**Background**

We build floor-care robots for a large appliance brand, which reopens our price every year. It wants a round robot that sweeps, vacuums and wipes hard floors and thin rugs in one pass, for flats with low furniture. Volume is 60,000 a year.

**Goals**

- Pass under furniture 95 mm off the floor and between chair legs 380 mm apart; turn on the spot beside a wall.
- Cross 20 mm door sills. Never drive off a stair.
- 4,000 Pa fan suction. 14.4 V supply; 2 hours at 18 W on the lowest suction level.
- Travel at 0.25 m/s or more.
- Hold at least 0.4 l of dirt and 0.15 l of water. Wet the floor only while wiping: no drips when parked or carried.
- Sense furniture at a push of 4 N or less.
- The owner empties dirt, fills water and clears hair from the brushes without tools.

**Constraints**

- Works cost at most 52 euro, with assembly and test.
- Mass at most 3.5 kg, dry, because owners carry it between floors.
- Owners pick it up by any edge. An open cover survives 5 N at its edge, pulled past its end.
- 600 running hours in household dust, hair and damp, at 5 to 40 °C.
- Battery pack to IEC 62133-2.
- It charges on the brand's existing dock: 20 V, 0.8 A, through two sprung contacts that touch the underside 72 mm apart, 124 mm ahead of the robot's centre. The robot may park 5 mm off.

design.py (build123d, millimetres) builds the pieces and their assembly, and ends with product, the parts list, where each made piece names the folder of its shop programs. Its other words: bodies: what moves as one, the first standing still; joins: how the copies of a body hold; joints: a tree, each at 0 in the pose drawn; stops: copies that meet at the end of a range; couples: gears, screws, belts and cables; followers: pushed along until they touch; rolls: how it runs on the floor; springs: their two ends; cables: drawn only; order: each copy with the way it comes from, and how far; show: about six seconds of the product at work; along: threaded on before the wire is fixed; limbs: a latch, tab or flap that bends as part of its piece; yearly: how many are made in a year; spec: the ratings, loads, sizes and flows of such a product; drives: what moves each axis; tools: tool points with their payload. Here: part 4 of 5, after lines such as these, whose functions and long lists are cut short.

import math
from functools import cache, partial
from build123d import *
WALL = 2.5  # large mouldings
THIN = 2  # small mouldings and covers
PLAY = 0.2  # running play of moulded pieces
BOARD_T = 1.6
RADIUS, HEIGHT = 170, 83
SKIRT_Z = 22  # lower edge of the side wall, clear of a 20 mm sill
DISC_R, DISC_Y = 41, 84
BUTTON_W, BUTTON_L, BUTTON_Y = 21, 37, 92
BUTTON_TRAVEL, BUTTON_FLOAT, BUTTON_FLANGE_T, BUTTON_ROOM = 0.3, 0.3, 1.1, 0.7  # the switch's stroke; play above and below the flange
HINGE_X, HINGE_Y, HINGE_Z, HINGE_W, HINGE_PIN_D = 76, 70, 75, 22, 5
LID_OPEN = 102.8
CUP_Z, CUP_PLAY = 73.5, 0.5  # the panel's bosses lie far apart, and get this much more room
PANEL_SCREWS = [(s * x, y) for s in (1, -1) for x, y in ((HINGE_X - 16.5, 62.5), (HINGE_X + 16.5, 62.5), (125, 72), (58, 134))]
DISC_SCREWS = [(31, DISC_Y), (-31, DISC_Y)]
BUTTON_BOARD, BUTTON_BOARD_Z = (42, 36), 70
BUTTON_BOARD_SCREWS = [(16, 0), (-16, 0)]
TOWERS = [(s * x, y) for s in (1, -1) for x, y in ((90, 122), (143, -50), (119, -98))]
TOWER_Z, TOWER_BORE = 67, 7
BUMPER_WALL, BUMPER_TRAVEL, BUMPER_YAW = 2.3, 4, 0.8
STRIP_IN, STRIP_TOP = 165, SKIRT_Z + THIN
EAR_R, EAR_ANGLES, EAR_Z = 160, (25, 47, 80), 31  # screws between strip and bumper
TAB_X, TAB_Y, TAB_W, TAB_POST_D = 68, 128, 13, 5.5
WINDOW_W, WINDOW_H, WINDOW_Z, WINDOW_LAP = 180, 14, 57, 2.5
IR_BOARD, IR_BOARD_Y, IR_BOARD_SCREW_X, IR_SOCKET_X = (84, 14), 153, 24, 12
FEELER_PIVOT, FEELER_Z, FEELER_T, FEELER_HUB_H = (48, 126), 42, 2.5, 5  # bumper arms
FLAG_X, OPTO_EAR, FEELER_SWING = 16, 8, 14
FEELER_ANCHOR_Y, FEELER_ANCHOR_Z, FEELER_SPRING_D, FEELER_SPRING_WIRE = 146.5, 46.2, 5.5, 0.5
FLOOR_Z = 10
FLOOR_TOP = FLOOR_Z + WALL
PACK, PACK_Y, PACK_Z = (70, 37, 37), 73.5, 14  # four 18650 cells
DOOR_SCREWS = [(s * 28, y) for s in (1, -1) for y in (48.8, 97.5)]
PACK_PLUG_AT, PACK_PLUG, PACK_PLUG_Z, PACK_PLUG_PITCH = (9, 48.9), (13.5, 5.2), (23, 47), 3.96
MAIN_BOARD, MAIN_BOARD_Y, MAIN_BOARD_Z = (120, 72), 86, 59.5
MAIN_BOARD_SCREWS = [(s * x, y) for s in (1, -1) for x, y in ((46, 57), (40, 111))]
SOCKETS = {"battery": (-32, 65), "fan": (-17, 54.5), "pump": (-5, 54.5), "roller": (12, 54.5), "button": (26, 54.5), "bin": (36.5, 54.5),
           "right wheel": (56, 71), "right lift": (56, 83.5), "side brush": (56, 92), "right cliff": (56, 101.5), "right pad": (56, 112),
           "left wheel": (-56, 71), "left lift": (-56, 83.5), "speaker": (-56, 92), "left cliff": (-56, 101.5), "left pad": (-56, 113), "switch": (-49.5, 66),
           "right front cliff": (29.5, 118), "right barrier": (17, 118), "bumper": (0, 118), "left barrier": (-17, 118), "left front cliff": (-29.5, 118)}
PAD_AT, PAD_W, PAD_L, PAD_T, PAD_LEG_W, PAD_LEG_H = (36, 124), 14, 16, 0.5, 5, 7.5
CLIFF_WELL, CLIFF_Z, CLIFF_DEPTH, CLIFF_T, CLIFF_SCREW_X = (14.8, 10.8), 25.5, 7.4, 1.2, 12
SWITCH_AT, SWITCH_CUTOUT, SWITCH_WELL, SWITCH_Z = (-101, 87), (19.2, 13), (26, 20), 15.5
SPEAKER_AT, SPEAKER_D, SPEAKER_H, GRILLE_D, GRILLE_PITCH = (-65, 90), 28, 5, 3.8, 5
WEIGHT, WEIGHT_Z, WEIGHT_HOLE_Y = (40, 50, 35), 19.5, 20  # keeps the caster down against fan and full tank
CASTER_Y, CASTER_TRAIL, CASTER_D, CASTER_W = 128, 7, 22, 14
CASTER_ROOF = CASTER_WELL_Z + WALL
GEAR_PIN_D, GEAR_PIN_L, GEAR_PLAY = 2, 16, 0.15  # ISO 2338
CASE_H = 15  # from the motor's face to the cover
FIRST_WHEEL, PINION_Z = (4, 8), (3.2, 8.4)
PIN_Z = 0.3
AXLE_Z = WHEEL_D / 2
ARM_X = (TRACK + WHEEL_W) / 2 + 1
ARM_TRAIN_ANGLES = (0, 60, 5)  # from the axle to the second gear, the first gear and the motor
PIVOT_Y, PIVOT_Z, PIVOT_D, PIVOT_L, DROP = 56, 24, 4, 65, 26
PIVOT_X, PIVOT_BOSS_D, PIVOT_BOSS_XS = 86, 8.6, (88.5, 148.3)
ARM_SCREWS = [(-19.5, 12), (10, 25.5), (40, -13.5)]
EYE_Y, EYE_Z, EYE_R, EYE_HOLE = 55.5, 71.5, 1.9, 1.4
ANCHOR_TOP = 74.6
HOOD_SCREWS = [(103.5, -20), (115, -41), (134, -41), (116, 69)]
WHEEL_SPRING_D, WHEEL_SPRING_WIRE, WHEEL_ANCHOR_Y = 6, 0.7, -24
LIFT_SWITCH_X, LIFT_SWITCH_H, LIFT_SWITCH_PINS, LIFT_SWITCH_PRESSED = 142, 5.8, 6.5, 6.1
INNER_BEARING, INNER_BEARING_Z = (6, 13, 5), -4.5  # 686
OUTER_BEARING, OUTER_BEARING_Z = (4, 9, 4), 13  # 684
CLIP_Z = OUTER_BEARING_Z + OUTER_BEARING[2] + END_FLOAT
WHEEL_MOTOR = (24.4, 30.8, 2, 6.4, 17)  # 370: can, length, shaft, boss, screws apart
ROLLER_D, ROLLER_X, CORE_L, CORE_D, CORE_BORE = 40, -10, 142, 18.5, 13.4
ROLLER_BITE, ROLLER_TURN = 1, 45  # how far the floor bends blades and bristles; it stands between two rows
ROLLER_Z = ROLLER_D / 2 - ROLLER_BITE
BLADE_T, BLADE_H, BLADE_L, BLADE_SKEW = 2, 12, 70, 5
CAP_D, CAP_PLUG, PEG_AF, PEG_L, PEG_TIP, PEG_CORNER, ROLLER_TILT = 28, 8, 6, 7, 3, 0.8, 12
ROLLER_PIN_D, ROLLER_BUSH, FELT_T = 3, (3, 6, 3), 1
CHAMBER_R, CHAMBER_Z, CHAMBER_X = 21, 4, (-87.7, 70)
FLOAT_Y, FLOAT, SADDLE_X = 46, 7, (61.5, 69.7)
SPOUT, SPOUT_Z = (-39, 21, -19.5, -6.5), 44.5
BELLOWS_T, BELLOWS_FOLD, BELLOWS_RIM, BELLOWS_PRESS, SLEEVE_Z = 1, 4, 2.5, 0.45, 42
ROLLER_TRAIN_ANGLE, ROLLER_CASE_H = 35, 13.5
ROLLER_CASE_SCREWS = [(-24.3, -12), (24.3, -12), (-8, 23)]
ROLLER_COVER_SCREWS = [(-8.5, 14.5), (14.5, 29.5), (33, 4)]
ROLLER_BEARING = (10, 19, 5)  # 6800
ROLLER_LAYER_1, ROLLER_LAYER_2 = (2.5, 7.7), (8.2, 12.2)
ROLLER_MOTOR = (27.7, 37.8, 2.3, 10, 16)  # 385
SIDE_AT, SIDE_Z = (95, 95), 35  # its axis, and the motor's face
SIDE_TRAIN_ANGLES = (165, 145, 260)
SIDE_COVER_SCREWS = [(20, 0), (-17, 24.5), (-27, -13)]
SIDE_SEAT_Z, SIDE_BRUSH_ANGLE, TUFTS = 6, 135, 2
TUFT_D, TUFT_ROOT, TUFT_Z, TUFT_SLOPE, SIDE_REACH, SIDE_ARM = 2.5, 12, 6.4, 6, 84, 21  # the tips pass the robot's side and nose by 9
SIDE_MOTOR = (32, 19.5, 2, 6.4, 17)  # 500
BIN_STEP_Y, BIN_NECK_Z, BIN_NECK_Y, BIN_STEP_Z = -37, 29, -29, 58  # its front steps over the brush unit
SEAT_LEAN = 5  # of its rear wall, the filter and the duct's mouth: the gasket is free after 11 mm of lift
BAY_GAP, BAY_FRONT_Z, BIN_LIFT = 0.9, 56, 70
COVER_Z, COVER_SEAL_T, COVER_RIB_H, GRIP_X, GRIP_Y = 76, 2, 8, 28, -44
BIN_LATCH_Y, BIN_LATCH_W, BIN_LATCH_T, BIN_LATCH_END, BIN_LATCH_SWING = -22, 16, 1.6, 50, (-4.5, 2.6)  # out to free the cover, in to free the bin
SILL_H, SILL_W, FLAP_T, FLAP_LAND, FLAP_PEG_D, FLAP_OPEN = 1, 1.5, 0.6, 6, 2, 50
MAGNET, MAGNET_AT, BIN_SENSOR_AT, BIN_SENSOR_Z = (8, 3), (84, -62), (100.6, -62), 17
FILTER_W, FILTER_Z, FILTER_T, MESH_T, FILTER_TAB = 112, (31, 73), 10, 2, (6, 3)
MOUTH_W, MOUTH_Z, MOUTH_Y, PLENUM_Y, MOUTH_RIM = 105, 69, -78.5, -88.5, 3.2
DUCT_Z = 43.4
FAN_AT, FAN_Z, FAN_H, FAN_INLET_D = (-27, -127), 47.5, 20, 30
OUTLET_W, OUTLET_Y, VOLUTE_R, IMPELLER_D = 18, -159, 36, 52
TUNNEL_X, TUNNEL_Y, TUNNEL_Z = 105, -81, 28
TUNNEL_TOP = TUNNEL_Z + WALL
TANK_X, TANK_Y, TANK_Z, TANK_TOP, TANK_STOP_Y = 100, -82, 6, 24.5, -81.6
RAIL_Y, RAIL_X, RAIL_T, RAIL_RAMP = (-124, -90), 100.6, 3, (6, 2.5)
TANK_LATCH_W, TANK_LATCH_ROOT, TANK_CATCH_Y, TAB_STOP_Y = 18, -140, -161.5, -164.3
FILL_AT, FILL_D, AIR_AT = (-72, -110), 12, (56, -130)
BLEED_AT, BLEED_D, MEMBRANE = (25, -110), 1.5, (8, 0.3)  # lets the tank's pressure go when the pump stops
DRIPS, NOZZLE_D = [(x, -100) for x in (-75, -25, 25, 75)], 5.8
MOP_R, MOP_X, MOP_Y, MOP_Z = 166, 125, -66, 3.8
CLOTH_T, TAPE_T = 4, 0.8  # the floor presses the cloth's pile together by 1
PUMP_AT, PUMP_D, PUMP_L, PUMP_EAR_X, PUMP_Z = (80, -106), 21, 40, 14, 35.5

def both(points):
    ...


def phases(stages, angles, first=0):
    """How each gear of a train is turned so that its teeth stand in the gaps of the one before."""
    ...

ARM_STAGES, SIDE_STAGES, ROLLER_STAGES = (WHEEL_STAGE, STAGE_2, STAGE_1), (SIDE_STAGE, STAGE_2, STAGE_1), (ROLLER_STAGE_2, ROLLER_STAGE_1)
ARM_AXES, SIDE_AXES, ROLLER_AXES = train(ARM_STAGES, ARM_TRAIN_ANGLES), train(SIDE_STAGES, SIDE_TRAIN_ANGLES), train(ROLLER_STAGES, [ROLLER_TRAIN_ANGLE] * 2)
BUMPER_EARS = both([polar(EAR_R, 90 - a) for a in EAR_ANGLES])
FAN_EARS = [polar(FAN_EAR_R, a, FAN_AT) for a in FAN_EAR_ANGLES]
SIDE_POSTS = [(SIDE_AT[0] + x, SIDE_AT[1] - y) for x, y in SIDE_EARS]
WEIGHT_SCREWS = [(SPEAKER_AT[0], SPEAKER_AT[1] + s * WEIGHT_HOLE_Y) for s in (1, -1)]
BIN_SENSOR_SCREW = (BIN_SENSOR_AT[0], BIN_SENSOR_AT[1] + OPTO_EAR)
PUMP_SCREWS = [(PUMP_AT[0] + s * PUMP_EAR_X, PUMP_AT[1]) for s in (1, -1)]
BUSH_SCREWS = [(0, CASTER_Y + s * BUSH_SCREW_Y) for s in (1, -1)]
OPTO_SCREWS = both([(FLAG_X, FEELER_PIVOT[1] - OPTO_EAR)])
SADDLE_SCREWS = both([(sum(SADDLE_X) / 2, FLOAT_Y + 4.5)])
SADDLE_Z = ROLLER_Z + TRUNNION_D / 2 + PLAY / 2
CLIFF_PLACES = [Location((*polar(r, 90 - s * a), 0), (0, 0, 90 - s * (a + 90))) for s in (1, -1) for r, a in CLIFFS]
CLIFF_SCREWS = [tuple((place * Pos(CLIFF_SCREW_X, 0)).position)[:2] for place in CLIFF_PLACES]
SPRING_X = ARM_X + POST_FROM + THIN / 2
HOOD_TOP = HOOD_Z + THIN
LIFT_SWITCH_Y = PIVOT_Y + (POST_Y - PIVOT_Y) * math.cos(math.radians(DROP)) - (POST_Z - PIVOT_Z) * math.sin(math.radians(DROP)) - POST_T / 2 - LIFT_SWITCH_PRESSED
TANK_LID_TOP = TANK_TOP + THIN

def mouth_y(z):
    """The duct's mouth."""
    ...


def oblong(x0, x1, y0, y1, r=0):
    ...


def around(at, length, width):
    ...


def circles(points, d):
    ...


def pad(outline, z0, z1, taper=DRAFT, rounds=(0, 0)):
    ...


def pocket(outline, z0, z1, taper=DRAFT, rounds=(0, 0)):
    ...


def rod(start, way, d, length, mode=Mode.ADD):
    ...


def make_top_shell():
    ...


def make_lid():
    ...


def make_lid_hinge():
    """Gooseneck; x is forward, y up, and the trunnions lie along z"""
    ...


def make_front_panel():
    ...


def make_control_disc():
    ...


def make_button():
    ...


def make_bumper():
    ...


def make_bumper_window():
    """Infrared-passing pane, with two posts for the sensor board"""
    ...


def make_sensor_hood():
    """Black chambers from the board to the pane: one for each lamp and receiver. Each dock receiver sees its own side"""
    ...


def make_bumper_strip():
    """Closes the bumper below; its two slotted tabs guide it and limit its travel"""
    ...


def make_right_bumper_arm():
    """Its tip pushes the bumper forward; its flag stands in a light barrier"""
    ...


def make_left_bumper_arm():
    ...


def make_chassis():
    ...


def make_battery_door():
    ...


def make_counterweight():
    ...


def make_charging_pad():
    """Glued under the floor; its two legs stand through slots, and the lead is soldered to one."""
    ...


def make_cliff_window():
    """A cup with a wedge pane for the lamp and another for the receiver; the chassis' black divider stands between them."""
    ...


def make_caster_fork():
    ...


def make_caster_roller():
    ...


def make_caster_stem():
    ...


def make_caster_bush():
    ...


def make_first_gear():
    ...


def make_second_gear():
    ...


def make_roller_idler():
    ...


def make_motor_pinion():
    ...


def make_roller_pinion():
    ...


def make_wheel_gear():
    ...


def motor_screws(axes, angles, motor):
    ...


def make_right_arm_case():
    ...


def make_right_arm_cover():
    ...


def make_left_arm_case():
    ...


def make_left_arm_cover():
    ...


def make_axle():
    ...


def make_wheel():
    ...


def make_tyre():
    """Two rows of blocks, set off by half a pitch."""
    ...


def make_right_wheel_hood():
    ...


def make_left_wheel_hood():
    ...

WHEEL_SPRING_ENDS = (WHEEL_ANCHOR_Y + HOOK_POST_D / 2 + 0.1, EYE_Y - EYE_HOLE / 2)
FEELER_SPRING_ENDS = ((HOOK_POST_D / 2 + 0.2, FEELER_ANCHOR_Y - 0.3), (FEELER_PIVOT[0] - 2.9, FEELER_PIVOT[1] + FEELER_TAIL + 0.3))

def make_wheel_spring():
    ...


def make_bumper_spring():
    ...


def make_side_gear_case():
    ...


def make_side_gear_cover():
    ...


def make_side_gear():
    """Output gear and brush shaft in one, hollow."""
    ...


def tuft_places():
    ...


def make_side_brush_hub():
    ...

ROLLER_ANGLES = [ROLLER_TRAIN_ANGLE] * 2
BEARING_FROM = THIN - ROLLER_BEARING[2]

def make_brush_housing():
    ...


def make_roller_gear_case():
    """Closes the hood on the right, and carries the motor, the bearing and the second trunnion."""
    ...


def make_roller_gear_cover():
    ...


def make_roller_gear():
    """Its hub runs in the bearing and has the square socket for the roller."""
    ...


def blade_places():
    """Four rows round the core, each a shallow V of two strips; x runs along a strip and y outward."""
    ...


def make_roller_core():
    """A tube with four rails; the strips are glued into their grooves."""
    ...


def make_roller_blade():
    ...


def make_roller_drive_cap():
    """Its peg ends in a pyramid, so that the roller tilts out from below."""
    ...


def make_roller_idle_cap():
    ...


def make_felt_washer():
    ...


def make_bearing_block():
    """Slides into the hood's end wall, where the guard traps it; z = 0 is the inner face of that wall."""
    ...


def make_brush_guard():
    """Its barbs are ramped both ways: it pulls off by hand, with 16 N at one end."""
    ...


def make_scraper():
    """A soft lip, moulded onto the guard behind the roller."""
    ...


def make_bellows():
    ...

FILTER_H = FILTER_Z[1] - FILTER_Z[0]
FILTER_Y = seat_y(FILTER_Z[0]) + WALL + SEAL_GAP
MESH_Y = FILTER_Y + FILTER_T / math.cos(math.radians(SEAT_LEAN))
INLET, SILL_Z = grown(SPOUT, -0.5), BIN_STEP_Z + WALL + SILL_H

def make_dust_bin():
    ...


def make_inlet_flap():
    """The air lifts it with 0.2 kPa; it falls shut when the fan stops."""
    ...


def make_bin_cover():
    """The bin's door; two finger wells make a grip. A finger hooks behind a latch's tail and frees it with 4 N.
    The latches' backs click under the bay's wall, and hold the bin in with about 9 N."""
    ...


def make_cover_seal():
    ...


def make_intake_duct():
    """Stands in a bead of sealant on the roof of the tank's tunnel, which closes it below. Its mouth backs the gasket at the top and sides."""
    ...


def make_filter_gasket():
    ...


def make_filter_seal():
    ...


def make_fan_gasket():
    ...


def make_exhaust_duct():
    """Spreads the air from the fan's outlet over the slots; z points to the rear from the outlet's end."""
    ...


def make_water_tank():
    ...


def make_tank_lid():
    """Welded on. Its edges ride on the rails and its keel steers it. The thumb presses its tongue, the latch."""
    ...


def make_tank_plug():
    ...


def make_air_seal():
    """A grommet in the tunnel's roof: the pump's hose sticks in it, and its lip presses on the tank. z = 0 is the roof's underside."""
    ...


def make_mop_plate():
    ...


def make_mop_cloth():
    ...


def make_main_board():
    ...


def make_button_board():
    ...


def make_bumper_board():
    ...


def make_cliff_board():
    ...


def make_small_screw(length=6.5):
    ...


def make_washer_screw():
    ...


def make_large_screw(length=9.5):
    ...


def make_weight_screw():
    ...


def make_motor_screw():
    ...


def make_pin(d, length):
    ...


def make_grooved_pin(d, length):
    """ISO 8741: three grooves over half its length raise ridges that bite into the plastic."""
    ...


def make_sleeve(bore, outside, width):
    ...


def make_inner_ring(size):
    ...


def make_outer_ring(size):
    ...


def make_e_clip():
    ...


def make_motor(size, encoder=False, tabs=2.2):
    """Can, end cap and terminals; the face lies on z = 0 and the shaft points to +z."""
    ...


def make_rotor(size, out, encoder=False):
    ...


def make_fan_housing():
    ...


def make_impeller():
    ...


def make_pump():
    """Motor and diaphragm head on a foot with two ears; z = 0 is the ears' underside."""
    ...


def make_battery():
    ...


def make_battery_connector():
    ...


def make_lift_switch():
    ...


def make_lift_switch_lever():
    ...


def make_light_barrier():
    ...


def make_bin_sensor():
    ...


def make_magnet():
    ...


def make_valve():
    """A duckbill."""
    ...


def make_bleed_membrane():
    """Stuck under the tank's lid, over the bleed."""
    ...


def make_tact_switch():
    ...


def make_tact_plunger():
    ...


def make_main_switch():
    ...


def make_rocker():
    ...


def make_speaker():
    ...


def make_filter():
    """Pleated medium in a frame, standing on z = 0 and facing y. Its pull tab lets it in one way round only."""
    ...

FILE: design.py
def make_mesh():
    half = FILTER_W / 2
    with BuildPart() as mesh:
        pad(oblong(-half, half, 0, MESH_T), 0, FILTER_H, 0)
        for x in (-0.75, -0.25, 0.25, 0.75):  # gauze between the bars
            pocket(oblong(*around((x * (half - 1), 0), half / 2 - 2.5, 2 * MESH_T - 0.4)), 2.5, FILTER_H - 2.5, 0)
    return mesh.part


def make_bristle_strip():
    with BuildPart() as strip:
        pad(oblong(-BLADE_L / 2, BLADE_L / 2, 0, 3), -BLADE_T / 2, BLADE_T / 2, 0)
        with BuildSketch(Plane.XZ.offset(-3)):
            with GridLocations(3, 0, 23, 1):
                Circle(BLADE_T / 2 - 0.1)
        extrude(amount=3 - BLADE_H)
    return strip.part


def make_tuft():
    bound, to_tuft = SIDE_ARM - TUFT_ROOT + 1, tuft_places()[0].inverse()
    with BuildPart() as tuft:
        pad(circles([(0, 0)], TUFT_D - 0.05), 0, bound, 0)
        for k in range(-2, 3):
            root, tip = Vector(0.45 * (-1) ** k, 0.35 * k, bound - 1), (to_tuft * Pos(SIDE_REACH - 0.3 * k * k, 0.9 * k, 0.32 + 0.9 * (k % 2))).position
            rod(root, tip - root, 0.6, (tip - root).length)
    return tuft.part


def make_hook_tape():
    with BuildPart() as tape:
        pad(oblong(*around((0, 0), 170, 16)), 0, TAPE_T, 0)
    return tape.part


# Placing

SIDES = {"right": 1, "left": -1}
UP, DOWN, AHEAD, BACK = (0, 0, 1), (0, 0, -1), (0, 1, 0), (0, -1, 0)
ARM_TURNS, ROLLER_TURNS, SIDE_TURNS = phases(ARM_STAGES, ARM_TRAIN_ANGLES), phases(ROLLER_STAGES, ROLLER_ANGLES, ROLLER_TURN), phases(SIDE_STAGES, SIDE_TRAIN_ANGLES, -SIDE_BRUSH_ANGLE)


def crosswise(x, y, z, side=1):
    """A frame whose z points to that side of the robot, and whose y points up."""
    return Plane((x, y, z), x_dir=(0, side, 0), z_dir=(side, 0, 0)).location


def facing(start, way):
    return Plane(start, z_dir=way).location


def on_arm(side, at=(0, 0), z=0, turn=0):
    return crosswise(side * ARM_X, 0, AXLE_Z, side) * Location((side * at[0], at[1], z), (0, 0, turn if side > 0 else 180 - turn))

def on_roller_case(at=(0, 0), z=0, turn=0):
    return crosswise(CHAMBER_X[1], 0, ROLLER_Z) * Location((*at, z), (0, 0, turn))


def on_roller(z=0, side=1, turn=ROLLER_TURN):
    return crosswise(ROLLER_X + side * z, 0, ROLLER_Z, side) * Rot(0, 0, side * turn)


def on_side_case(at=(0, 0), z=0, turn=0):
    return Location((*SIDE_AT, SIDE_Z), (180, 0, 0)) * Location((*at, z), (0, 0, turn))


def from_above(points, z):
    return [Pos(x, y, z) for x, y in points]


def from_below(points, z):
    return [Location((x, y, z), (180, 0, 0)) for x, y in points]


def on_lift_switch(side):
    return Location((side * LIFT_SWITCH_X, LIFT_SWITCH_Y, HOOD_TOP + (LIFT_SWITCH_H if side > 0 else 0)), (0, 180 if side > 0 else 0, 0))


def spot(place):
    return [round(v, 3) for v in place.position]


def wheel_spring_ends(side):
    return [(side * SPRING_X, y, EYE_Z) for y in WHEEL_SPRING_ENDS]


def bumper_spring_ends(side):
    return [(side * x, y, FEELER_Z + FEELER_T / 2) for x, y in FEELER_SPRING_ENDS]


def between(ends):
    return facing(ends[0], Vector(ends[1]) - Vector(ends[0]))


SIDE_BRUSH = Location((*SIDE_AT, 0), (0, 0, SIDE_BRUSH_ANGLE))
MAIN_SWITCH = Location((*SWITCH_AT, SWITCH_Z), (180, 0, -90))
BUMPER_BOARD = Plane((0, IR_BOARD_Y - BOARD_T, WINDOW_Z), x_dir=(-1, 0, 0), z_dir=AHEAD).location
GASKET_Z = (TUNNEL_TOP + MOUTH_Z) / 2
FILTER_GASKET = Location((0, mouth_y(GASKET_Z), GASKET_Z), (SEAT_LEAN - 90, 0, 0))
FILTER, MESH = (Location((0, y, FILTER_Z[0]), (SEAT_LEAN, 0, 0)) for y in (FILTER_Y, MESH_Y))

if __name__ == "__main__":
    small_screw, washer_screw, large_screw, fan_screw, motor_screw = make_small_screw(), make_washer_screw(), make_large_screw(), make_large_screw(13), make_motor_screw()
    gear_pin, e_clip, pinion, first_gear, second_gear = make_pin(GEAR_PIN_D, GEAR_PIN_L), make_e_clip(), make_motor_pinion(), make_first_gear(), make_second_gear()
    wheel_motor, wheel_rotor, wheel_gear = make_motor(WHEEL_MOTOR, True), make_rotor(WHEEL_MOTOR, PINION_Z[1], True), make_wheel_gear()
    axle, wheel, tyre, pivot_pin, wheel_spring = make_axle(), make_wheel(), make_tyre(), make_pin(PIVOT_D, PIVOT_L), make_wheel_spring()
    inner_686, outer_686, inner_684, outer_684 = make_inner_ring(INNER_BEARING), make_outer_ring(INNER_BEARING), make_inner_ring(OUTER_BEARING), make_outer_ring(OUTER_BEARING)
    lift_switch, lever, hinge, bumper_spring, barrier = make_lift_switch(), make_lift_switch_lever(), make_lid_hinge(), make_bumper_spring(), make_light_barrier()
    cliff_window, cliff_board, charging_pad, tape, tuft = make_cliff_window(), make_cliff_board(), make_charging_pad(), make_hook_tape(), make_tuft()
    blade, bristles, long_screw, valve, sides = make_roller_blade(), make_bristle_strip(), make_small_screw(9.5), make_valve(), SIDES.values()
    assembly = Compound(children=[
        Location() * make_chassis(),  # Chassis-1
        Location() * make_top_shell(),  # Top shell-1
        *[place * large_screw for place in from_below(TOWERS, TOWER_Z - WALL)],  # Shell screw
        Location() * make_front_panel(),  # Front panel-1
        Pos(0, DISC_Y) * make_control_disc(),  # Control disc-1
        *[place * small_screw for place in from_below(PANEL_SCREWS + DISC_SCREWS, CUP_Z - THIN)],  # Panel screw
        Pos(0, DISC_Y) * make_button(),  # Button-1
        Pos(0, BUTTON_Y, BUTTON_BOARD_Z) * make_button_board(),  # Button board-1
        Pos(0, BUTTON_Y, BUTTON_BOARD_Z + BOARD_T) * make_tact_switch(),  # Tact switch-1
        Pos(0, BUTTON_Y, BUTTON_BOARD_Z + BOARD_T) * make_tact_plunger(),  # Tact switch plunger-1
        *[Pos(0, BUTTON_Y) * place * small_screw for place in from_below(BUTTON_BOARD_SCREWS, BUTTON_BOARD_Z)],  # Button board screw
        Location() * make_lid(),  # Lid-1
        *[crosswise(s * HINGE_X, HINGE_Y, HINGE_Z) * hinge for s in sides],  # Lid hinge

        Location() * make_bumper(),  # Bumper-1
        Location() * make_bumper_strip(),  # Bumper strip-1
        *[place * small_screw for place in from_above(BUMPER_EARS, EAR_Z + THIN)],  # Strip screw
        Location() * make_bumper_window(),  # Bumper window-1
        BUMPER_BOARD * Pos(0, 0, BOARD_T) * make_sensor_hood(),  # Sensor hood-1
        BUMPER_BOARD * make_bumper_board(),  # Bumper board-1
        *[BUMPER_BOARD * place * small_screw for place in from_below(both([(IR_BOARD_SCREW_X, 0)]), 0)],  # Bumper board screw
        *[place * washer_screw for place in from_above(both([(TAB_X, TAB_Y)]), STRIP_TOP + PLAY)],  # Tab screw
        Pos(*FEELER_PIVOT, FEELER_Z) * make_right_bumper_arm(),  # Right bumper arm-1
        Pos(-FEELER_PIVOT[0], FEELER_PIVOT[1], FEELER_Z) * make_left_bumper_arm(),  # Left bumper arm-1
        *[place * washer_screw for place in from_above(both([FEELER_PIVOT]), FEELER_Z + FEELER_HUB_H + PLAY)],  # Bumper arm screw
        *[between(bumper_spring_ends(s)) * bumper_spring for s in sides],  # Bumper spring
        Pos(0, FEELER_ANCHOR_Y, FEELER_ANCHOR_Z) * washer_screw,  # Bumper spring screw-1
        *[Pos(s * FLAG_X, FEELER_PIVOT[1], CASTER_ROOF) * barrier for s in sides],  # Light barrier
        *[place * small_screw for place in from_above(OPTO_SCREWS, CASTER_ROOF + THIN)],  # Light barrier screw

        on_arm(1) * make_right_arm_case(),  # Right arm case-1
        on_arm(-1, turn=180) * make_left_arm_case(),  # Left arm case-1
        on_arm(1) * make_right_arm_cover(),  # Right arm cover-1
        on_arm(-1, turn=180) * make_left_arm_cover(),  # Left arm cover-1
        *[on_arm(s, at, CASE_H + THIN) * long_screw for s in sides for at in ARM_SCREWS],  # Arm screw
        *[on_arm(s, ARM_AXES[3], 0, ARM_TRAIN_ANGLES[2] + 90) * wheel_motor for s in sides],  # Wheel motor
        *[on_arm(s, ARM_AXES[3]) * wheel_rotor for s in sides],  # Wheel motor rotor
        *[on_arm(s, at, THIN) * motor_screw for s in sides for at in motor_screws(ARM_AXES, ARM_TRAIN_ANGLES, WHEEL_MOTOR)],  # Motor screw
        *[on_arm(s, ARM_AXES[3], PINION_Z[0], ARM_TURNS[3]) * pinion for s in sides],  # Motor pinion
        *[on_arm(s, ARM_AXES[2], 0, ARM_TURNS[2]) * first_gear for s in sides],  # First gear
        *[on_arm(s, ARM_AXES[1], 0, ARM_TURNS[1]) * second_gear for s in sides],  # Second gear
        *[on_arm(s, at, PIN_Z) * gear_pin for s in sides for at in ARM_AXES[1:3]],  # Gear pin
        *[on_arm(s) * wheel_gear for s in sides],  # Wheel gear
        *[on_arm(s) * axle for s in sides],  # Axle
        *[on_arm(s, z=INNER_BEARING_Z) * outer_686 for s in sides],  # Wheel bearing
        *[on_arm(s, z=INNER_BEARING_Z) * inner_686 for s in sides],  # Wheel bearing inner ring
        *[on_arm(s, z=OUTER_BEARING_Z) * outer_684 for s in sides],  # Cover bearing
        *[on_arm(s, z=OUTER_BEARING_Z) * inner_684 for s in sides],  # Cover bearing inner ring
        *[on_arm(s, z=CLIP_Z, turn=90) * e_clip for s in sides],  # E-clip
        *[on_arm(s) * wheel for s in sides],  # Wheel
        *[on_arm(s) * tyre for s in sides],  # Tyre
        *[crosswise(s * PIVOT_X, PIVOT_Y, PIVOT_Z, s) * pivot_pin for s in sides],  # Pivot pin
        Location() * make_right_wheel_hood(),  # Right wheel hood-1
        Location() * make_left_wheel_hood(),  # Left wheel hood-1
        *[place * large_screw for place in from_above(both(HOOD_SCREWS), PIVOT_Z + WALL)],  # Hood screw
        *[between(wheel_spring_ends(s)) * wheel_spring for s in sides],  # Wheel spring
        *[place * washer_screw for place in from_above(both([(SPRING_X, WHEEL_ANCHOR_Y)]), ANCHOR_TOP)],  # Wheel spring screw
        *[on_lift_switch(s) * lift_switch for s in sides],  # Lift switch
        *[on_lift_switch(s) * lever for s in sides],  # Lift switch lever

        Pos(0, CASTER_Y) * make_caster_bush(),  # Caster bush-1
        *[place * small_screw for place in from_above(BUSH_SCREWS, CASTER_ROOF + THIN)],  # Caster screw
        Pos(0, CASTER_Y) * make_caster_fork(),  # Caster fork-1
        Pos(0, CASTER_Y) * make_caster_stem(),  # Caster stem-1
        crosswise(0, CASTER_Y - CASTER_TRAIL, CASTER_D / 2) * make_caster_roller(),  # Caster roller-1
        crosswise(-10, CASTER_Y - CASTER_TRAIL, CASTER_D / 2) * make_grooved_pin(GEAR_PIN_D, 20),  # Caster pin-1

        Location() * make_brush_housing(),  # Brush housing-1
        *[place * washer_screw for place in from_above(SADDLE_SCREWS, SADDLE_Z)],  # Saddle screw
        on_roller_case() * make_roller_gear_case(),  # Roller gear case-1
        *[on_roller_case(at, THIN) * small_screw for at in ROLLER_CASE_SCREWS],  # Roller case screw
        on_roller_case() * make_roller_gear_cover(),  # Roller gear cover-1
        *[on_roller_case(at, ROLLER_CASE_H + THIN) * long_screw for at in ROLLER_COVER_SCREWS],  # Roller cover screw
        on_roller_case(ROLLER_AXES[2], 0, ROLLER_TRAIN_ANGLE + 90) * make_motor(ROLLER_MOTOR, tabs=5),  # Roller motor-1
        on_roller_case(ROLLER_AXES[2]) * make_rotor(ROLLER_MOTOR, 12),  # Roller motor rotor-1
        *[on_roller_case(at, THIN) * motor_screw for at in motor_screws(ROLLER_AXES, ROLLER_ANGLES, ROLLER_MOTOR)],  # Motor screw
        on_roller_case(ROLLER_AXES[2], ROLLER_LAYER_2[0], ROLLER_TURNS[2]) * make_roller_pinion(),  # Roller pinion-1
        on_roller_case(ROLLER_AXES[1], 0, ROLLER_TURNS[1]) * make_roller_idler(),  # Roller idler-1
        on_roller_case(ROLLER_AXES[1], PIN_Z) * gear_pin,  # Gear pin-5
        on_roller_case(turn=ROLLER_TURNS[0]) * make_roller_gear(),  # Roller gear-1
        on_roller_case(z=BEARING_FROM) * make_outer_ring(ROLLER_BEARING),  # Roller bearing-1
        on_roller_case(z=BEARING_FROM) * make_inner_ring(ROLLER_BEARING),  # Roller bearing inner ring-1
        on_roller() * make_roller_core(),  # Roller core-1
        *[on_roller() * place * blade for row in blade_places()[::2] for place in row],  # Roller blade
        *[on_roller() * place * bristles for row in blade_places()[1::2] for place in row],  # Bristle strip
        on_roller(CORE_L / 2) * make_roller_drive_cap(),  # Roller drive cap-1
        on_roller(CORE_L / 2, -1) * Rot(0, 0, 90) * make_roller_idle_cap(),  # Roller idle cap-1
        on_roller(CORE_L / 2 - CAP_PLUG + 3, -1) * make_grooved_pin(ROLLER_PIN_D, 12),  # Roller pin-1
        on_roller(CORE_L / 2 + THIN, -1) * make_felt_washer(),  # Felt washer-1
        on_roller(-CORE_L / 2 - THIN - FELT_T - 1.3, turn=0) * make_bearing_block(),  # Bearing block-1
        on_roller(CORE_L / 2 + THIN + FELT_T, -1) * make_sleeve(ROLLER_BUSH[0] + 0.02, *ROLLER_BUSH[1:]),  # Roller bush-1
        Location() * make_brush_guard(),  # Brush guard-1
        Location() * make_scraper(),  # Scraper-1
        Location() * make_bellows(),  # Bellows-1

        on_side_case() * make_side_gear_case(),  # Side gear case-1
        on_side_case() * make_side_gear_cover(),  # Side gear cover-1
        *[on_side_case(at, CASE_H + THIN) * long_screw for at in SIDE_COVER_SCREWS],  # Side cover screw
        *[place * small_screw for place in from_above(SIDE_POSTS, SIDE_Z - CASE_H)],  # Side gearbox screw
        on_side_case(SIDE_AXES[3], 0, SIDE_TRAIN_ANGLES[2] + 90) * make_motor(SIDE_MOTOR),  # Side motor-1
        on_side_case(SIDE_AXES[3]) * make_rotor(SIDE_MOTOR, PINION_Z[1]),  # Side motor rotor-1
        *[on_side_case(at, THIN) * motor_screw for at in motor_screws(SIDE_AXES, SIDE_TRAIN_ANGLES, SIDE_MOTOR)],  # Motor screw
        on_side_case(SIDE_AXES[3], PINION_Z[0], SIDE_TURNS[3]) * pinion,  # Motor pinion-3
        on_side_case(SIDE_AXES[2], 0, SIDE_TURNS[2]) * first_gear,  # First gear-3
        on_side_case(SIDE_AXES[1], 0, SIDE_TURNS[1]) * second_gear,  # Second gear-3
        *[on_side_case(at, PIN_Z) * gear_pin for at in SIDE_AXES[1:3]],  # Gear pin
        on_side_case(turn=SIDE_TURNS[0]) * make_side_gear(),  # Side gear-1
        SIDE_BRUSH * make_side_brush_hub(),  # Side brush hub-1
        *[SIDE_BRUSH * place * tuft for place in tuft_places()],  # Bristle tuft


        Location() * make_dust_bin(),  # Dust bin-1
        Location() * make_bin_cover(),  # Bin cover-1
        Pos(0, 0, COVER_Z - COVER_SEAL_T) * make_cover_seal(),  # Cover seal-1
        Pos(0, 0, SILL_Z) * make_inlet_flap(),  # Inlet flap-1
        Pos(*MAGNET_AT, FLOOR_TOP + 1) * make_magnet(),  # Bin magnet-1
        Pos(*BIN_SENSOR_AT, BIN_SENSOR_Z) * make_bin_sensor(),  # Bin sensor-1
        Pos(*BIN_SENSOR_SCREW, BIN_SENSOR_Z + THIN) * small_screw,  # Bin sensor screw-1
        FILTER * make_filter(),  # HEPA filter-1
        FILTER * Location((0, 0, FILTER_H / 2), (90, 0, 0)) * make_filter_seal(),  # Filter seal-1
        MESH * make_mesh(),  # Mesh filter-1
        Location() * make_intake_duct(),  # Intake duct-1
        FILTER_GASKET * make_filter_gasket(),  # Filter gasket-1
        Pos(*FAN_AT, DUCT_Z + THIN) * make_fan_gasket(),  # Fan gasket-1
        Pos(*FAN_AT, FAN_Z) * make_fan_housing(),  # Fan-1
        Pos(*FAN_AT, FAN_Z) * make_impeller(),  # Fan impeller-1
        *[place * fan_screw for place in from_above(FAN_EARS, FAN_Z + THIN)],  # Fan screw
        Location((0, OUTLET_Y, FAN_Z + FAN_H / 2), (90, 0, 0)) * make_exhaust_duct(),  # Exhaust duct-1

        Location() * make_water_tank(),  # Water tank-1
        Location() * make_tank_lid(),  # Tank lid-1
        Pos(*BLEED_AT, TANK_TOP) * make_bleed_membrane(),  # Bleed membrane-1
        Pos(*FILL_AT, TANK_LID_TOP) * make_tank_plug(),  # Tank plug-1
        *[place * valve for place in from_above(DRIPS, TANK_Z + WALL) + from_above([AIR_AT], TANK_LID_TOP)],  # Check valve
        Location() * make_mop_plate(),  # Mop plate-1
        *[Pos(0, y, MOP_Z - TAPE_T) * tape for y in (-82, -128)],  # Hook tape
        Location() * make_mop_cloth(),  # Mop cloth-1
        Pos(*PUMP_AT, PUMP_Z) * make_pump(),  # Pump-1
        *[place * small_screw for place in from_above(PUMP_SCREWS, PUMP_Z + THIN)],  # Pump screw
        Pos(*AIR_AT, TUNNEL_Z) * make_air_seal(),  # Air seal-1

        Pos(0, PACK_Y, PACK_Z) * make_battery(),  # Battery-1
        Pos(*PACK_PLUG_AT) * make_battery_connector(),  # Battery connector-1
        Location() * make_battery_door(),  # Battery door-1
        *[place * small_screw for place in from_below(DOOR_SCREWS, FLOOR_Z + THIN)],  # Door screw
        Pos(*SPEAKER_AT, WEIGHT_Z) * make_counterweight(),  # Counterweight-1
        *[place * make_weight_screw() for place in from_below(WEIGHT_SCREWS, WEIGHT_Z - WALL)],  # Counterweight screw
        Pos(0, MAIN_BOARD_Y, MAIN_BOARD_Z) * make_main_board(),  # Main board-1
        *[place * large_screw for place in from_above(MAIN_BOARD_SCREWS, MAIN_BOARD_Z + BOARD_T)],  # Main board screw
        *[place * Pos(0, 0, CLIFF_Z) * cliff_window for place in CLIFF_PLACES],  # Cliff window
        *[place * Pos(0, 0, CLIFF_Z + CLIFF_T) * cliff_board for place in CLIFF_PLACES],  # Cliff board
        *[place * long_screw for place in from_above(CLIFF_SCREWS, CLIFF_Z + CLIFF_T + BOARD_T)],  # Cliff screw
        *[place * charging_pad for place in from_above(both([PAD_AT]), FLOOR_Z - PAD_T)],  # Charging pad
        MAIN_SWITCH * make_main_switch(),  # Main switch-1
        MAIN_SWITCH * make_rocker(),  # Main switch rocker-1
        Pos(*SPEAKER_AT, FLOOR_TOP) * make_speaker(),  # Loudspeaker-1
    ])


# The product

def copies(name, first, last=None):
    """Name-1 to Name-first, or Name-first to Name-last."""
    return [f"{name}-{k}" for k in (range(first, last + 1) if last else range(1, first + 1))]


def made(material, finish, *names, **more):
    return {name: {"folder": name.lower().replace(" ", "_"), "material": material, "finish": finish, **more} for name in names}


def bought(what, *names, **more):
    return {name: {"bought": what, **more} for name in names}


def motor_unit(name, what, size, grams):
    threads = [{"male": False, "d": 2.5, "pitch": 0.45, "from": [s * size[4] / 2, 0, 0], "to": [s * size[4] / 2, 0, -3.6]} for s in (1, -1)]
    return bought(what, name, material="steel", finish="zinc steel", grams=grams, threads=threads) | bought(what, f"{name} rotor", material="steel", finish="steel", grams=1)


def hinge_joint(name, on, at, axis, **more):
    return {"name": name, "type": "hinge", "on": on, "moves": name, "at": list(at), "axis": list(axis), **more}


def slide_joint(name, at, axis, travel, **more):
    return {"name": name, "type": "slide", "on": "frame", "moves": name, "at": list(at), "axis": list(axis), "range": [0, travel], **more}


def gearing(joints, gears, stages):
    """Each gear follows the one before it, from the output back to the motor."""
    return [{"follows": joints[k + 1], "drive": joints[k], "ratio": -stage[2] / stage[1], "between": [gears[k + 1], gears[k]]} for k, stage in enumerate(stages)]


def put(names, way=None, travel=40, **more):
    return {"put": [names] if isinstance(names, str) else names, **({"from": list(way), "travel": travel} if way else {}), **more}


def group(name, *steps):
    return {"group": name, "steps": list(steps)}


def lead(d, colour, *points, ends_on="frame", aside=0):
    """A wire through these points, or beside them; the last one lies on the body that it ends on."""
    through, normal = [], Vector(1, 0.1, 0)
    for k, at in enumerate(points):
        way = (Vector(points[min(k + 1, len(points) - 1)]) - Vector(points[max(k - 1, 0)])).normalized()
        normal = (normal - way * normal.dot(way)).normalized()
        through.append([ends_on if k == len(points) - 1 else "frame", [round(v, 2) for v in Vector(at) + normal * aside], [round(v, 3) for v in way]])
    return {"d": d, "finish": colour, "through": through}


def pair(d, colour, *points, ends_on="frame"):
    """A lead and its black return, side by side."""
    return [lead(d, shade, *points, ends_on=ends_on, aside=s * d / 2) for s, shade in ((1, colour), (-1, "black rubber"))]


def plug(name, aside=0):
    return SOCKETS[name][0] + aside, SOCKETS[name][1], MAIN_BOARD_Z + BOARD_T + 7


FAN_UNIT = "brushless DC suction motor with impeller, volute, driver and speed sensor, 14.4 V 30 W, 4000 Pa, 20000 rpm"
PIECES = {
    **made("PC-ABS", "#0a0a0b gloss plastic", "Top shell"),
    **made("ABS", "#0a0a0b gloss plastic", "Lid", "Bumper"),
    **made("PC-ABS", "#1c1c1e plastic", "Chassis"),
    **made("PC", "#2b2c30 plastic", "Front panel"),
    **made("ABS", "#161619 gloss plastic", "Control disc"),
    **made("PC", "#2a2a2e plastic", "Button"),
    **made("PC", "#1a0c10 gloss plastic", "Bumper window"),
    **made("PC", "clear", "Cliff window"),
    **made("ABS", "clear", "Dust bin", "Bin cover"),  # the clear grade, MABS
    **made("ABS", "#1c1c1e plastic", "Lid hinge", "Bumper strip", "Battery door", "Right wheel hood", "Left wheel hood", "Brush housing", "Intake duct", "Exhaust duct", "Water tank", "Tank lid", "Sensor hood"),
    **made("PBT-GF30", "#1c1c1e plastic", "Right arm case", "Left arm case", "Right arm cover", "Left arm cover", "Roller gear case", "Roller gear cover", "Side gear case", "Side gear cover"),
    **made("ABS", "#55575b plastic", "Wheel", "Brush guard", "Mop plate", "Roller core", "Roller drive cap", "Roller idle cap"),
    **made("acetal (POM)", "white plastic", "Motor pinion", "Second gear", "Roller gear", "Right bumper arm", "Left bumper arm", "Caster bush", "Bearing block"),
    **made("acetal (POM)", "black plastic", "Caster fork"),
    **made("PA6", "#e6dfc8 plastic", "First gear", "Wheel gear", "Side gear", "Roller idler", "Caster roller"),
    **made("PA6", "black plastic", "Side brush hub"),
    **made("TPE", "#2a2a2a rubber", "Tyre", "Scraper"),
    **made("rubber NR", "#d9622b rubber", "Roller blade"),
    **made("rubber EPDM", "black rubber", "Inlet flap"),
    **made("silicone", "grey rubber", "Bellows", "Tank plug", "Air seal"),
    **made("foam", "dark grey foam", "Filter gasket", "Filter seal", "Fan gasket", "Cover seal"),
    **made("felt", "grey felt", "Felt washer"),
    **made("fabric", "#8fa3b0 fabric", "Mop cloth"),
    **made("brass C360", "brass", "Roller pinion"),
    **made("brass C260", "nickel", "Charging pad"),
    **made("cold-heading steel C10C", "zinc steel", "Axle", "Caster stem"),
    **made("stainless steel 304", "stainless steel", "Wheel spring", "Bumper spring"),
    **made("mild steel S235", "zinc steel", "Counterweight"),
    **made("FR4", "green", "Main board", "Button board", "Bumper board", "Cliff board"),
    **bought("TAPPING 2.2x6.5", "Panel screw", "Button board screw", "Bumper board screw", "Light barrier screw", "Caster screw", "Roller case screw", "Side gearbox screw", "Pump screw", "Door screw", "Bin sensor screw"),
    **bought("TAPPING 2.2x9.5", "Arm screw", "Roller cover screw", "Side cover screw", "Cliff screw"),
    **bought("TAPPING 2.2x6.5", "Strip screw", finish="blackened steel"),
    **bought("TAPPING 2.9x9.5", "Shell screw", "Hood screw", "Main board screw"),
    **bought("TAPPING 2.9x13", "Fan screw"),
    **bought("ISO7045 M3x10", "Counterweight screw"),
    **bought("thread-forming screw 2.2 x 6.5 with washer head 8", "Tab screw", "Bumper arm screw", "Bumper spring screw", "Wheel spring screw", "Saddle screw", material="steel", finish="zinc steel", grams=0.5,
             threads=[{"male": True, "d": 2.2, "pitch": -0.99, "from": [0, 0, 0], "to": [0, 0, -6.5]}]),
    **bought("ISO7045 M2.5x5", "Motor screw"),
    **bought(f"ISO2338 {GEAR_PIN_D}x{GEAR_PIN_L}", "Gear pin"),
    **bought(f"ISO2338 {PIVOT_D}x{PIVOT_L}", "Pivot pin"),
    **bought("grooved pin ISO 8741 2 x 20", "Caster pin", material="steel", finish="steel", grams=0.5),
    **bought("grooved pin ISO 8741 3 x 12", "Roller pin", material="steel", finish="steel", grams=0.7),
    **bought("DIN6799 3.2", "E-clip"),
    **bought("BEARING 686", "Wheel bearing", "Wheel bearing inner ring"),
    **bought("BEARING 684", "Cover bearing", "Cover bearing inner ring"),
    **bought("BEARING 6800", "Roller bearing", "Roller bearing inner ring"),
    **bought("sintered bronze bush 3 x 6 x 3", "Roller bush", material="sintered bronze", finish="bronze", grams=0.45),
    **motor_unit("Wheel motor", "brushed DC motor 370, 12 V, 5600 rpm, 4 W, with knurled shaft, Hall encoder and suppression capacitors", WHEEL_MOTOR, 56),
    **motor_unit("Roller motor", "brushed DC motor 385, 12 V, 9500 rpm, 8 W, with suppression capacitors", ROLLER_MOTOR, 73),
    **motor_unit("Side motor", "brushed DC motor 500, 12 V, 7000 rpm, 1.5 W, with knurled shaft and suppression capacitors", SIDE_MOTOR, 44),
    **bought(FAN_UNIT, "Fan", material="PBT", finish="black plastic", grams=115),
    **bought(FAN_UNIT, "Fan impeller", material="PBT", finish="grey plastic", grams=35),
    **bought("diaphragm air pump 12 V 1 W", "Pump", material="PBT", finish="white plastic", grams=32),
    **bought("Li-ion battery pack 4S1P 18650, 14.4 V 2.6 Ah, 10 A, with protection board and thermistor", "Battery", material="steel", finish="#1f5fbf plastic", grams=200),
    **bought("keyed 3-pole connector, 3.96 pitch, 10 A: snap-in panel socket and latching plug", "Battery connector", material="PA66", finish="black plastic", grams=2),
    **bought("subminiature microswitch with lever, 13 x 6, 3 A", "Lift switch", material="PBT", finish="black plastic", grams=0.5),
    **bought("subminiature microswitch with lever, 13 x 6, 3 A", "Lift switch lever", material="stainless steel 301", finish="stainless steel", grams=0.1),
    **bought("tactile switch 6 x 6 x 5, surface mount, 1.6 N", "Tact switch", "Tact switch plunger", material="PA6", finish="black plastic", grams=0.15),
    **bought("rectangular rocker switch 21 x 15, cut-out 19.2 x 13, 1-pole, 10 A at 24 V, 4.8 tabs", "Main switch", "Main switch rocker", material="PA66", finish="black plastic", grams=2),
    **bought("omnipolar Hall switch 3.3 V, 3 mT, in a housing with mounting ear", "Bin sensor", material="PBT", finish="black plastic", grams=0.6),
    **bought("neodymium disc magnet 8 x 3, N42", "Bin magnet", material="steel", finish="nickel", grams=1.1),
    **bought("silicone duckbill check valve 3 x 4.3, flange 4.5, opens at 2 kPa", "Check valve", material="silicone", finish="#d9622b rubber", grams=0.03),
    **bought("self-adhesive ePTFE vent membrane, 8 across, oil- and water-repellent, passes 2 ml of air a minute at 2 kPa", "Bleed membrane", material="fabric", finish="white fabric", grams=0.01),
    **bought("slotted optical interrupter 3.3 V, 5 mm gap, with mounting ear", "Light barrier", material="PC", finish="black plastic", grams=1),
    **bought("voice loudspeaker 28 x 5 with lead, 32 ohm, 0.25 W", "Loudspeaker", material="steel", finish="zinc steel", grams=6),
    **bought("pleated HEPA filter cartridge 112 x 42 x 10, with pull tab", "HEPA filter", material="paper", finish="white paper", grams=16),
    **bought("nylon mesh prefilter in its frame, 112 x 42", "Mesh filter", material="PA6", finish="grey plastic", grams=4),
    **bought("nylon bristle strip 70 x 12", "Bristle strip", material="PA6", finish="black plastic", grams=1, flexible=True),
    **bought("nylon bristle tuft 2.5 x 72", "Bristle tuft", material="PA6", finish="black plastic", grams=0.3, flexible=True),
    **bought("hook and loop tape 16 wide, adhesive hook side and sew-on loop side", "Hook tape", material="fabric", finish="black fabric", grams=2),
}

BODIES = {
    "frame": [],
    "lid": ["Lid-1", *copies("Lid hinge", 2)],
    "button": ["Button-1", "Tact switch plunger-1"],
    "main switch": ["Main switch rocker-1"],
    "bumper": ["Bumper-1", "Bumper strip-1", "Bumper window-1", "Sensor hood-1", "Bumper board-1", *copies("Strip screw", 6), *copies("Bumper board screw", 2)],
    "caster swivel": ["Caster fork-1", "Caster stem-1", "Caster pin-1"],
    "caster roller": ["Caster roller-1"],
    "brush float": ["Brush housing-1", "Roller gear case-1", "Roller gear cover-1", *copies("Roller case screw", 3), *copies("Roller cover screw", 3), "Roller motor-1", *copies("Motor screw", 5, 6),
                    "Gear pin-5", "Roller bearing-1", "Bearing block-1", "Roller bush-1", "Brush guard-1", "Scraper-1"],
    "roller": ["Roller core-1", *copies("Roller blade", 4), *copies("Bristle strip", 4), "Roller drive cap-1", "Roller idle cap-1", "Roller pin-1", "Felt washer-1", "Roller gear-1",
               "Roller bearing inner ring-1"],
    "roller idler": ["Roller idler-1"],
    "roller rotor": ["Roller motor rotor-1", "Roller pinion-1"],
    "side brush": ["Side gear-1", "Side brush hub-1", *copies("Bristle tuft", TUFTS)],
    "side second gear": ["Second gear-3"],
    "side first gear": ["First gear-3"],
    "side rotor": ["Side motor rotor-1", "Motor pinion-3"],
    "fan": ["Fan impeller-1"],
    "bin": ["Dust bin-1", "Bin cover-1", "Cover seal-1", "Inlet flap-1", "Bin magnet-1", "HEPA filter-1", "Filter seal-1", "Mesh filter-1"],
    "tank": ["Water tank-1", "Tank lid-1", "Bleed membrane-1", "Tank plug-1", *copies("Check valve", 5), "Mop plate-1", *copies("Hook tape", 2), "Mop cloth-1"],
}

JOINS = [
    *[["Lid hinge-%d" % k, "Lid-1", "weld"] for k in (1, 2)], ["Tact switch-1", "Button board-1", "solder"], ["Bumper window-1", "Bumper-1", "glue"],
    ["Caster stem-1", "Caster fork-1", "press"], ["Caster pin-1", "Caster fork-1", "press"],
    ["Roller pinion-1", "Roller motor rotor-1", "press"], ["Roller bearing-1", "Roller gear case-1", "press"], ["Roller bearing inner ring-1", "Roller gear-1", "press"],
    *[[strip, "Roller core-1", "glue"] for strip in copies("Roller blade", 4) + copies("Bristle strip", 4)],
    ["Roller drive cap-1", "Roller core-1", "glue"], ["Roller idle cap-1", "Roller core-1", "glue"], ["Roller pin-1", "Roller idle cap-1", "press"], ["Roller bush-1", "Bearing block-1", "press"],
    ["Felt washer-1", "Roller idle cap-1", "glue"],
    ["Brush guard-1", "Brush housing-1", "snap"], ["Scraper-1", "Brush guard-1", "overmould"],
    ["Motor pinion-3", "Side motor rotor-1", "press"], ["Side brush hub-1", "Side gear-1", "snap"], *[[tuft, "Side brush hub-1", "glue"] for tuft in copies("Bristle tuft", TUFTS)],
    ["Bin cover-1", "Dust bin-1", "snap"], ["Filter seal-1", "HEPA filter-1", "glue"], ["Filter gasket-1", "Intake duct-1", "glue"], ["Fan gasket-1", "Intake duct-1", "glue"], ["Exhaust duct-1", "Fan-1", "glue"],
    ["Cover seal-1", "Bin cover-1", "glue"], ["Inlet flap-1", "Dust bin-1", "glue"], ["Bin magnet-1", "Dust bin-1", "glue"], ["Intake duct-1", "Chassis-1", "glue"],
    *[[valve, "Water tank-1", "press"] for valve in copies("Check valve", 4)], ["Check valve-5", "Tank lid-1", "press"],
    ["Tank lid-1", "Water tank-1", "weld"], ["Bleed membrane-1", "Tank lid-1", "glue"], ["Tank plug-1", "Tank lid-1", "press"], ["Mop plate-1", "Water tank-1", "snap"], ["Air seal-1", "Chassis-1", "snap"],
    *[join for tape in copies("Hook tape", 2) for join in ([tape, "Mop plate-1", "glue"], [tape, "Mop cloth-1", "sew"])],
    *[[contact, "Chassis-1", "glue"] for contact in copies("Charging pad", 2)], ["Main switch-1", "Chassis-1", "snap"], ["Battery connector-1", "Chassis-1", "snap"], ["Loudspeaker-1", "Chassis-1", "glue"],
]

RIGHT, LEFT = (1, 0, 0), (-1, 0, 0)
BIN_FREED = {f"{name} bin latch": BIN_LATCH_SWING[1] for name in SIDES}
JOINTS = [
    hinge_joint("lid", "frame", (0, HINGE_Y, HINGE_Z), LEFT, range=[0, LID_OPEN], holds_by="hand"),
    slide_joint("button", (0, BUTTON_Y, HEIGHT), DOWN, BUTTON_TRAVEL, holds_by=["Tact switch-1", "Tact switch plunger-1"]) | {"range": [-BUTTON_FLOAT, BUTTON_TRAVEL]},
    hinge_joint("main switch", "frame", spot(MAIN_SWITCH * Pos(0, 0, 0.75)), RIGHT, range=[0, 22], holds_by=["Main switch-1", "Main switch rocker-1"]),
    {"name": "bumper", "type": "turn-slide", "on": "frame", "moves": "bumper", "at": [0, TAB_Y + BUMPER_TRAVEL / 2, SKIRT_Z + 1], "axis": list(BACK), "about": list(UP),
     "range": {"slide": [0, BUMPER_TRAVEL], "turn": [-BUMPER_YAW, BUMPER_YAW]}, "after": {"bumper.slide": BUMPER_TRAVEL / 2}},
    hinge_joint("caster swivel", "frame", (0, CASTER_Y, CASTER_ROOF), UP),
    hinge_joint("caster roller", "caster swivel", (0, CASTER_Y - CASTER_TRAIL, CASTER_D / 2), LEFT),
    hinge_joint("brush float", "frame", (0, FLOAT_Y, ROLLER_Z), LEFT, range=[0, FLOAT], holds_by="load"),
    *[hinge_joint(name, "brush float", spot(on_roller_case(at)), LEFT) for name, at in zip(("roller", "roller idler", "roller rotor"), ROLLER_AXES)],
    *[hinge_joint(name, "frame", spot(on_side_case(at, CASE_H / 2)), UP) for name, at in zip(("side brush", "side second gear", "side first gear", "side rotor"), SIDE_AXES)],
    hinge_joint("fan", "frame", (*FAN_AT, FAN_Z + FAN_H), DOWN),
    slide_joint("bin", (0, BIN_STEP_Y, BIN_STEP_Z), UP, BIN_LIFT, comes_out=True, after={"lid": LID_OPEN, **BIN_FREED}, holds_by="hand"),  # seated, its latches hold it
    slide_joint("tank", (0, sum(RAIL_Y) / 2, TANK_TOP), BACK, 90, comes_out=True, after={"tank latch": 4}, holds_by=["Tank lid-1", "Chassis-1"]),
]

STOPS = [{"joint": joint, "at": at, "between": [a, b]} for joint, at, a, b in (
    ("lid", 0, "Lid-1", "Top shell-1"), ("lid", LID_OPEN, "Lid hinge-1", "Front panel-1"), ("button", -BUTTON_FLOAT, "Button-1", "Control disc-1"), ("button", BUTTON_TRAVEL, "Tact switch plunger-1", "Tact switch-1"),
    ("bumper.slide", 0, "Bumper strip-1", "Chassis-1"), ("bumper.slide", BUMPER_TRAVEL, "Bumper strip-1", "Chassis-1"), ("brush float", 0, "Brush housing-1", "Chassis-1"),
    ("brush float", FLOAT, "Brush housing-1", "Top shell-1"), ("bin", 0, "Dust bin-1", "Chassis-1"), ("tank", 0, "Tank lid-1", "Chassis-1"))]

COUPLES = [*gearing(("roller", "roller idler", "roller rotor"), ("Roller gear-1", "Roller idler-1", "Roller pinion-1"), ROLLER_STAGES),
           *gearing(("side brush", "side second gear", "side first gear", "side rotor"), ("Side gear-1", "Second gear-3", "First gear-3", "Motor pinion-3"), SIDE_STAGES)]

DRIVES = [{"joint": "roller", "by": ["Roller motor-1", "Roller motor rotor-1"], "rated": 0.045, "peak": 0.15, "speed": 7200},
          {"joint": "side brush", "by": ["Side motor-1", "Side motor rotor-1"], "rated": 0.04, "peak": 0.15, "speed": 780},
          {"joint": "fan", "by": ["Fan-1", "Fan impeller-1"], "rated": 0.011, "peak": 0.015, "speed": 120000}]
SPOUT_MIDDLE = (sum(SPOUT[:2]) / 2, sum(SPOUT[2:]) / 2)
SPRINGS = [{"copy": "Bellows-1", "from": ["brush float", [*SPOUT_MIDDLE, SLEEVE_Z]], "to": ["frame", [*SPOUT_MIDDLE, BIN_STEP_Z]]}]
LIMBS = [{"name": "tank latch", "of": "Tank lid-1", "box": [[-TANK_LATCH_W / 2 - 0.5, -RADIUS - 1, TANK_Z], [TANK_LATCH_W / 2 + 0.5, TANK_LATCH_ROOT - 0.5, TUNNEL_Z]],
          "at": [0, TANK_LATCH_ROOT - 0.5, TANK_TOP + 1], "axis": list(RIGHT), "range": [0, 4]},
         {"name": "inlet flap", "of": "Inlet flap-1", "box": [[INLET[0] - 3, INLET[2] - 3, -1], [INLET[1] + 3, INLET[3] + SILL_W, 2]],
          "at": [SPOUT_MIDDLE[0], INLET[3] + SILL_W, SILL_Z + FLAP_T], "axis": list(LEFT), "range": [0, FLAP_OPEN]}]
FOLLOWERS, ARM_GROUPS, CABLES = [], [], []
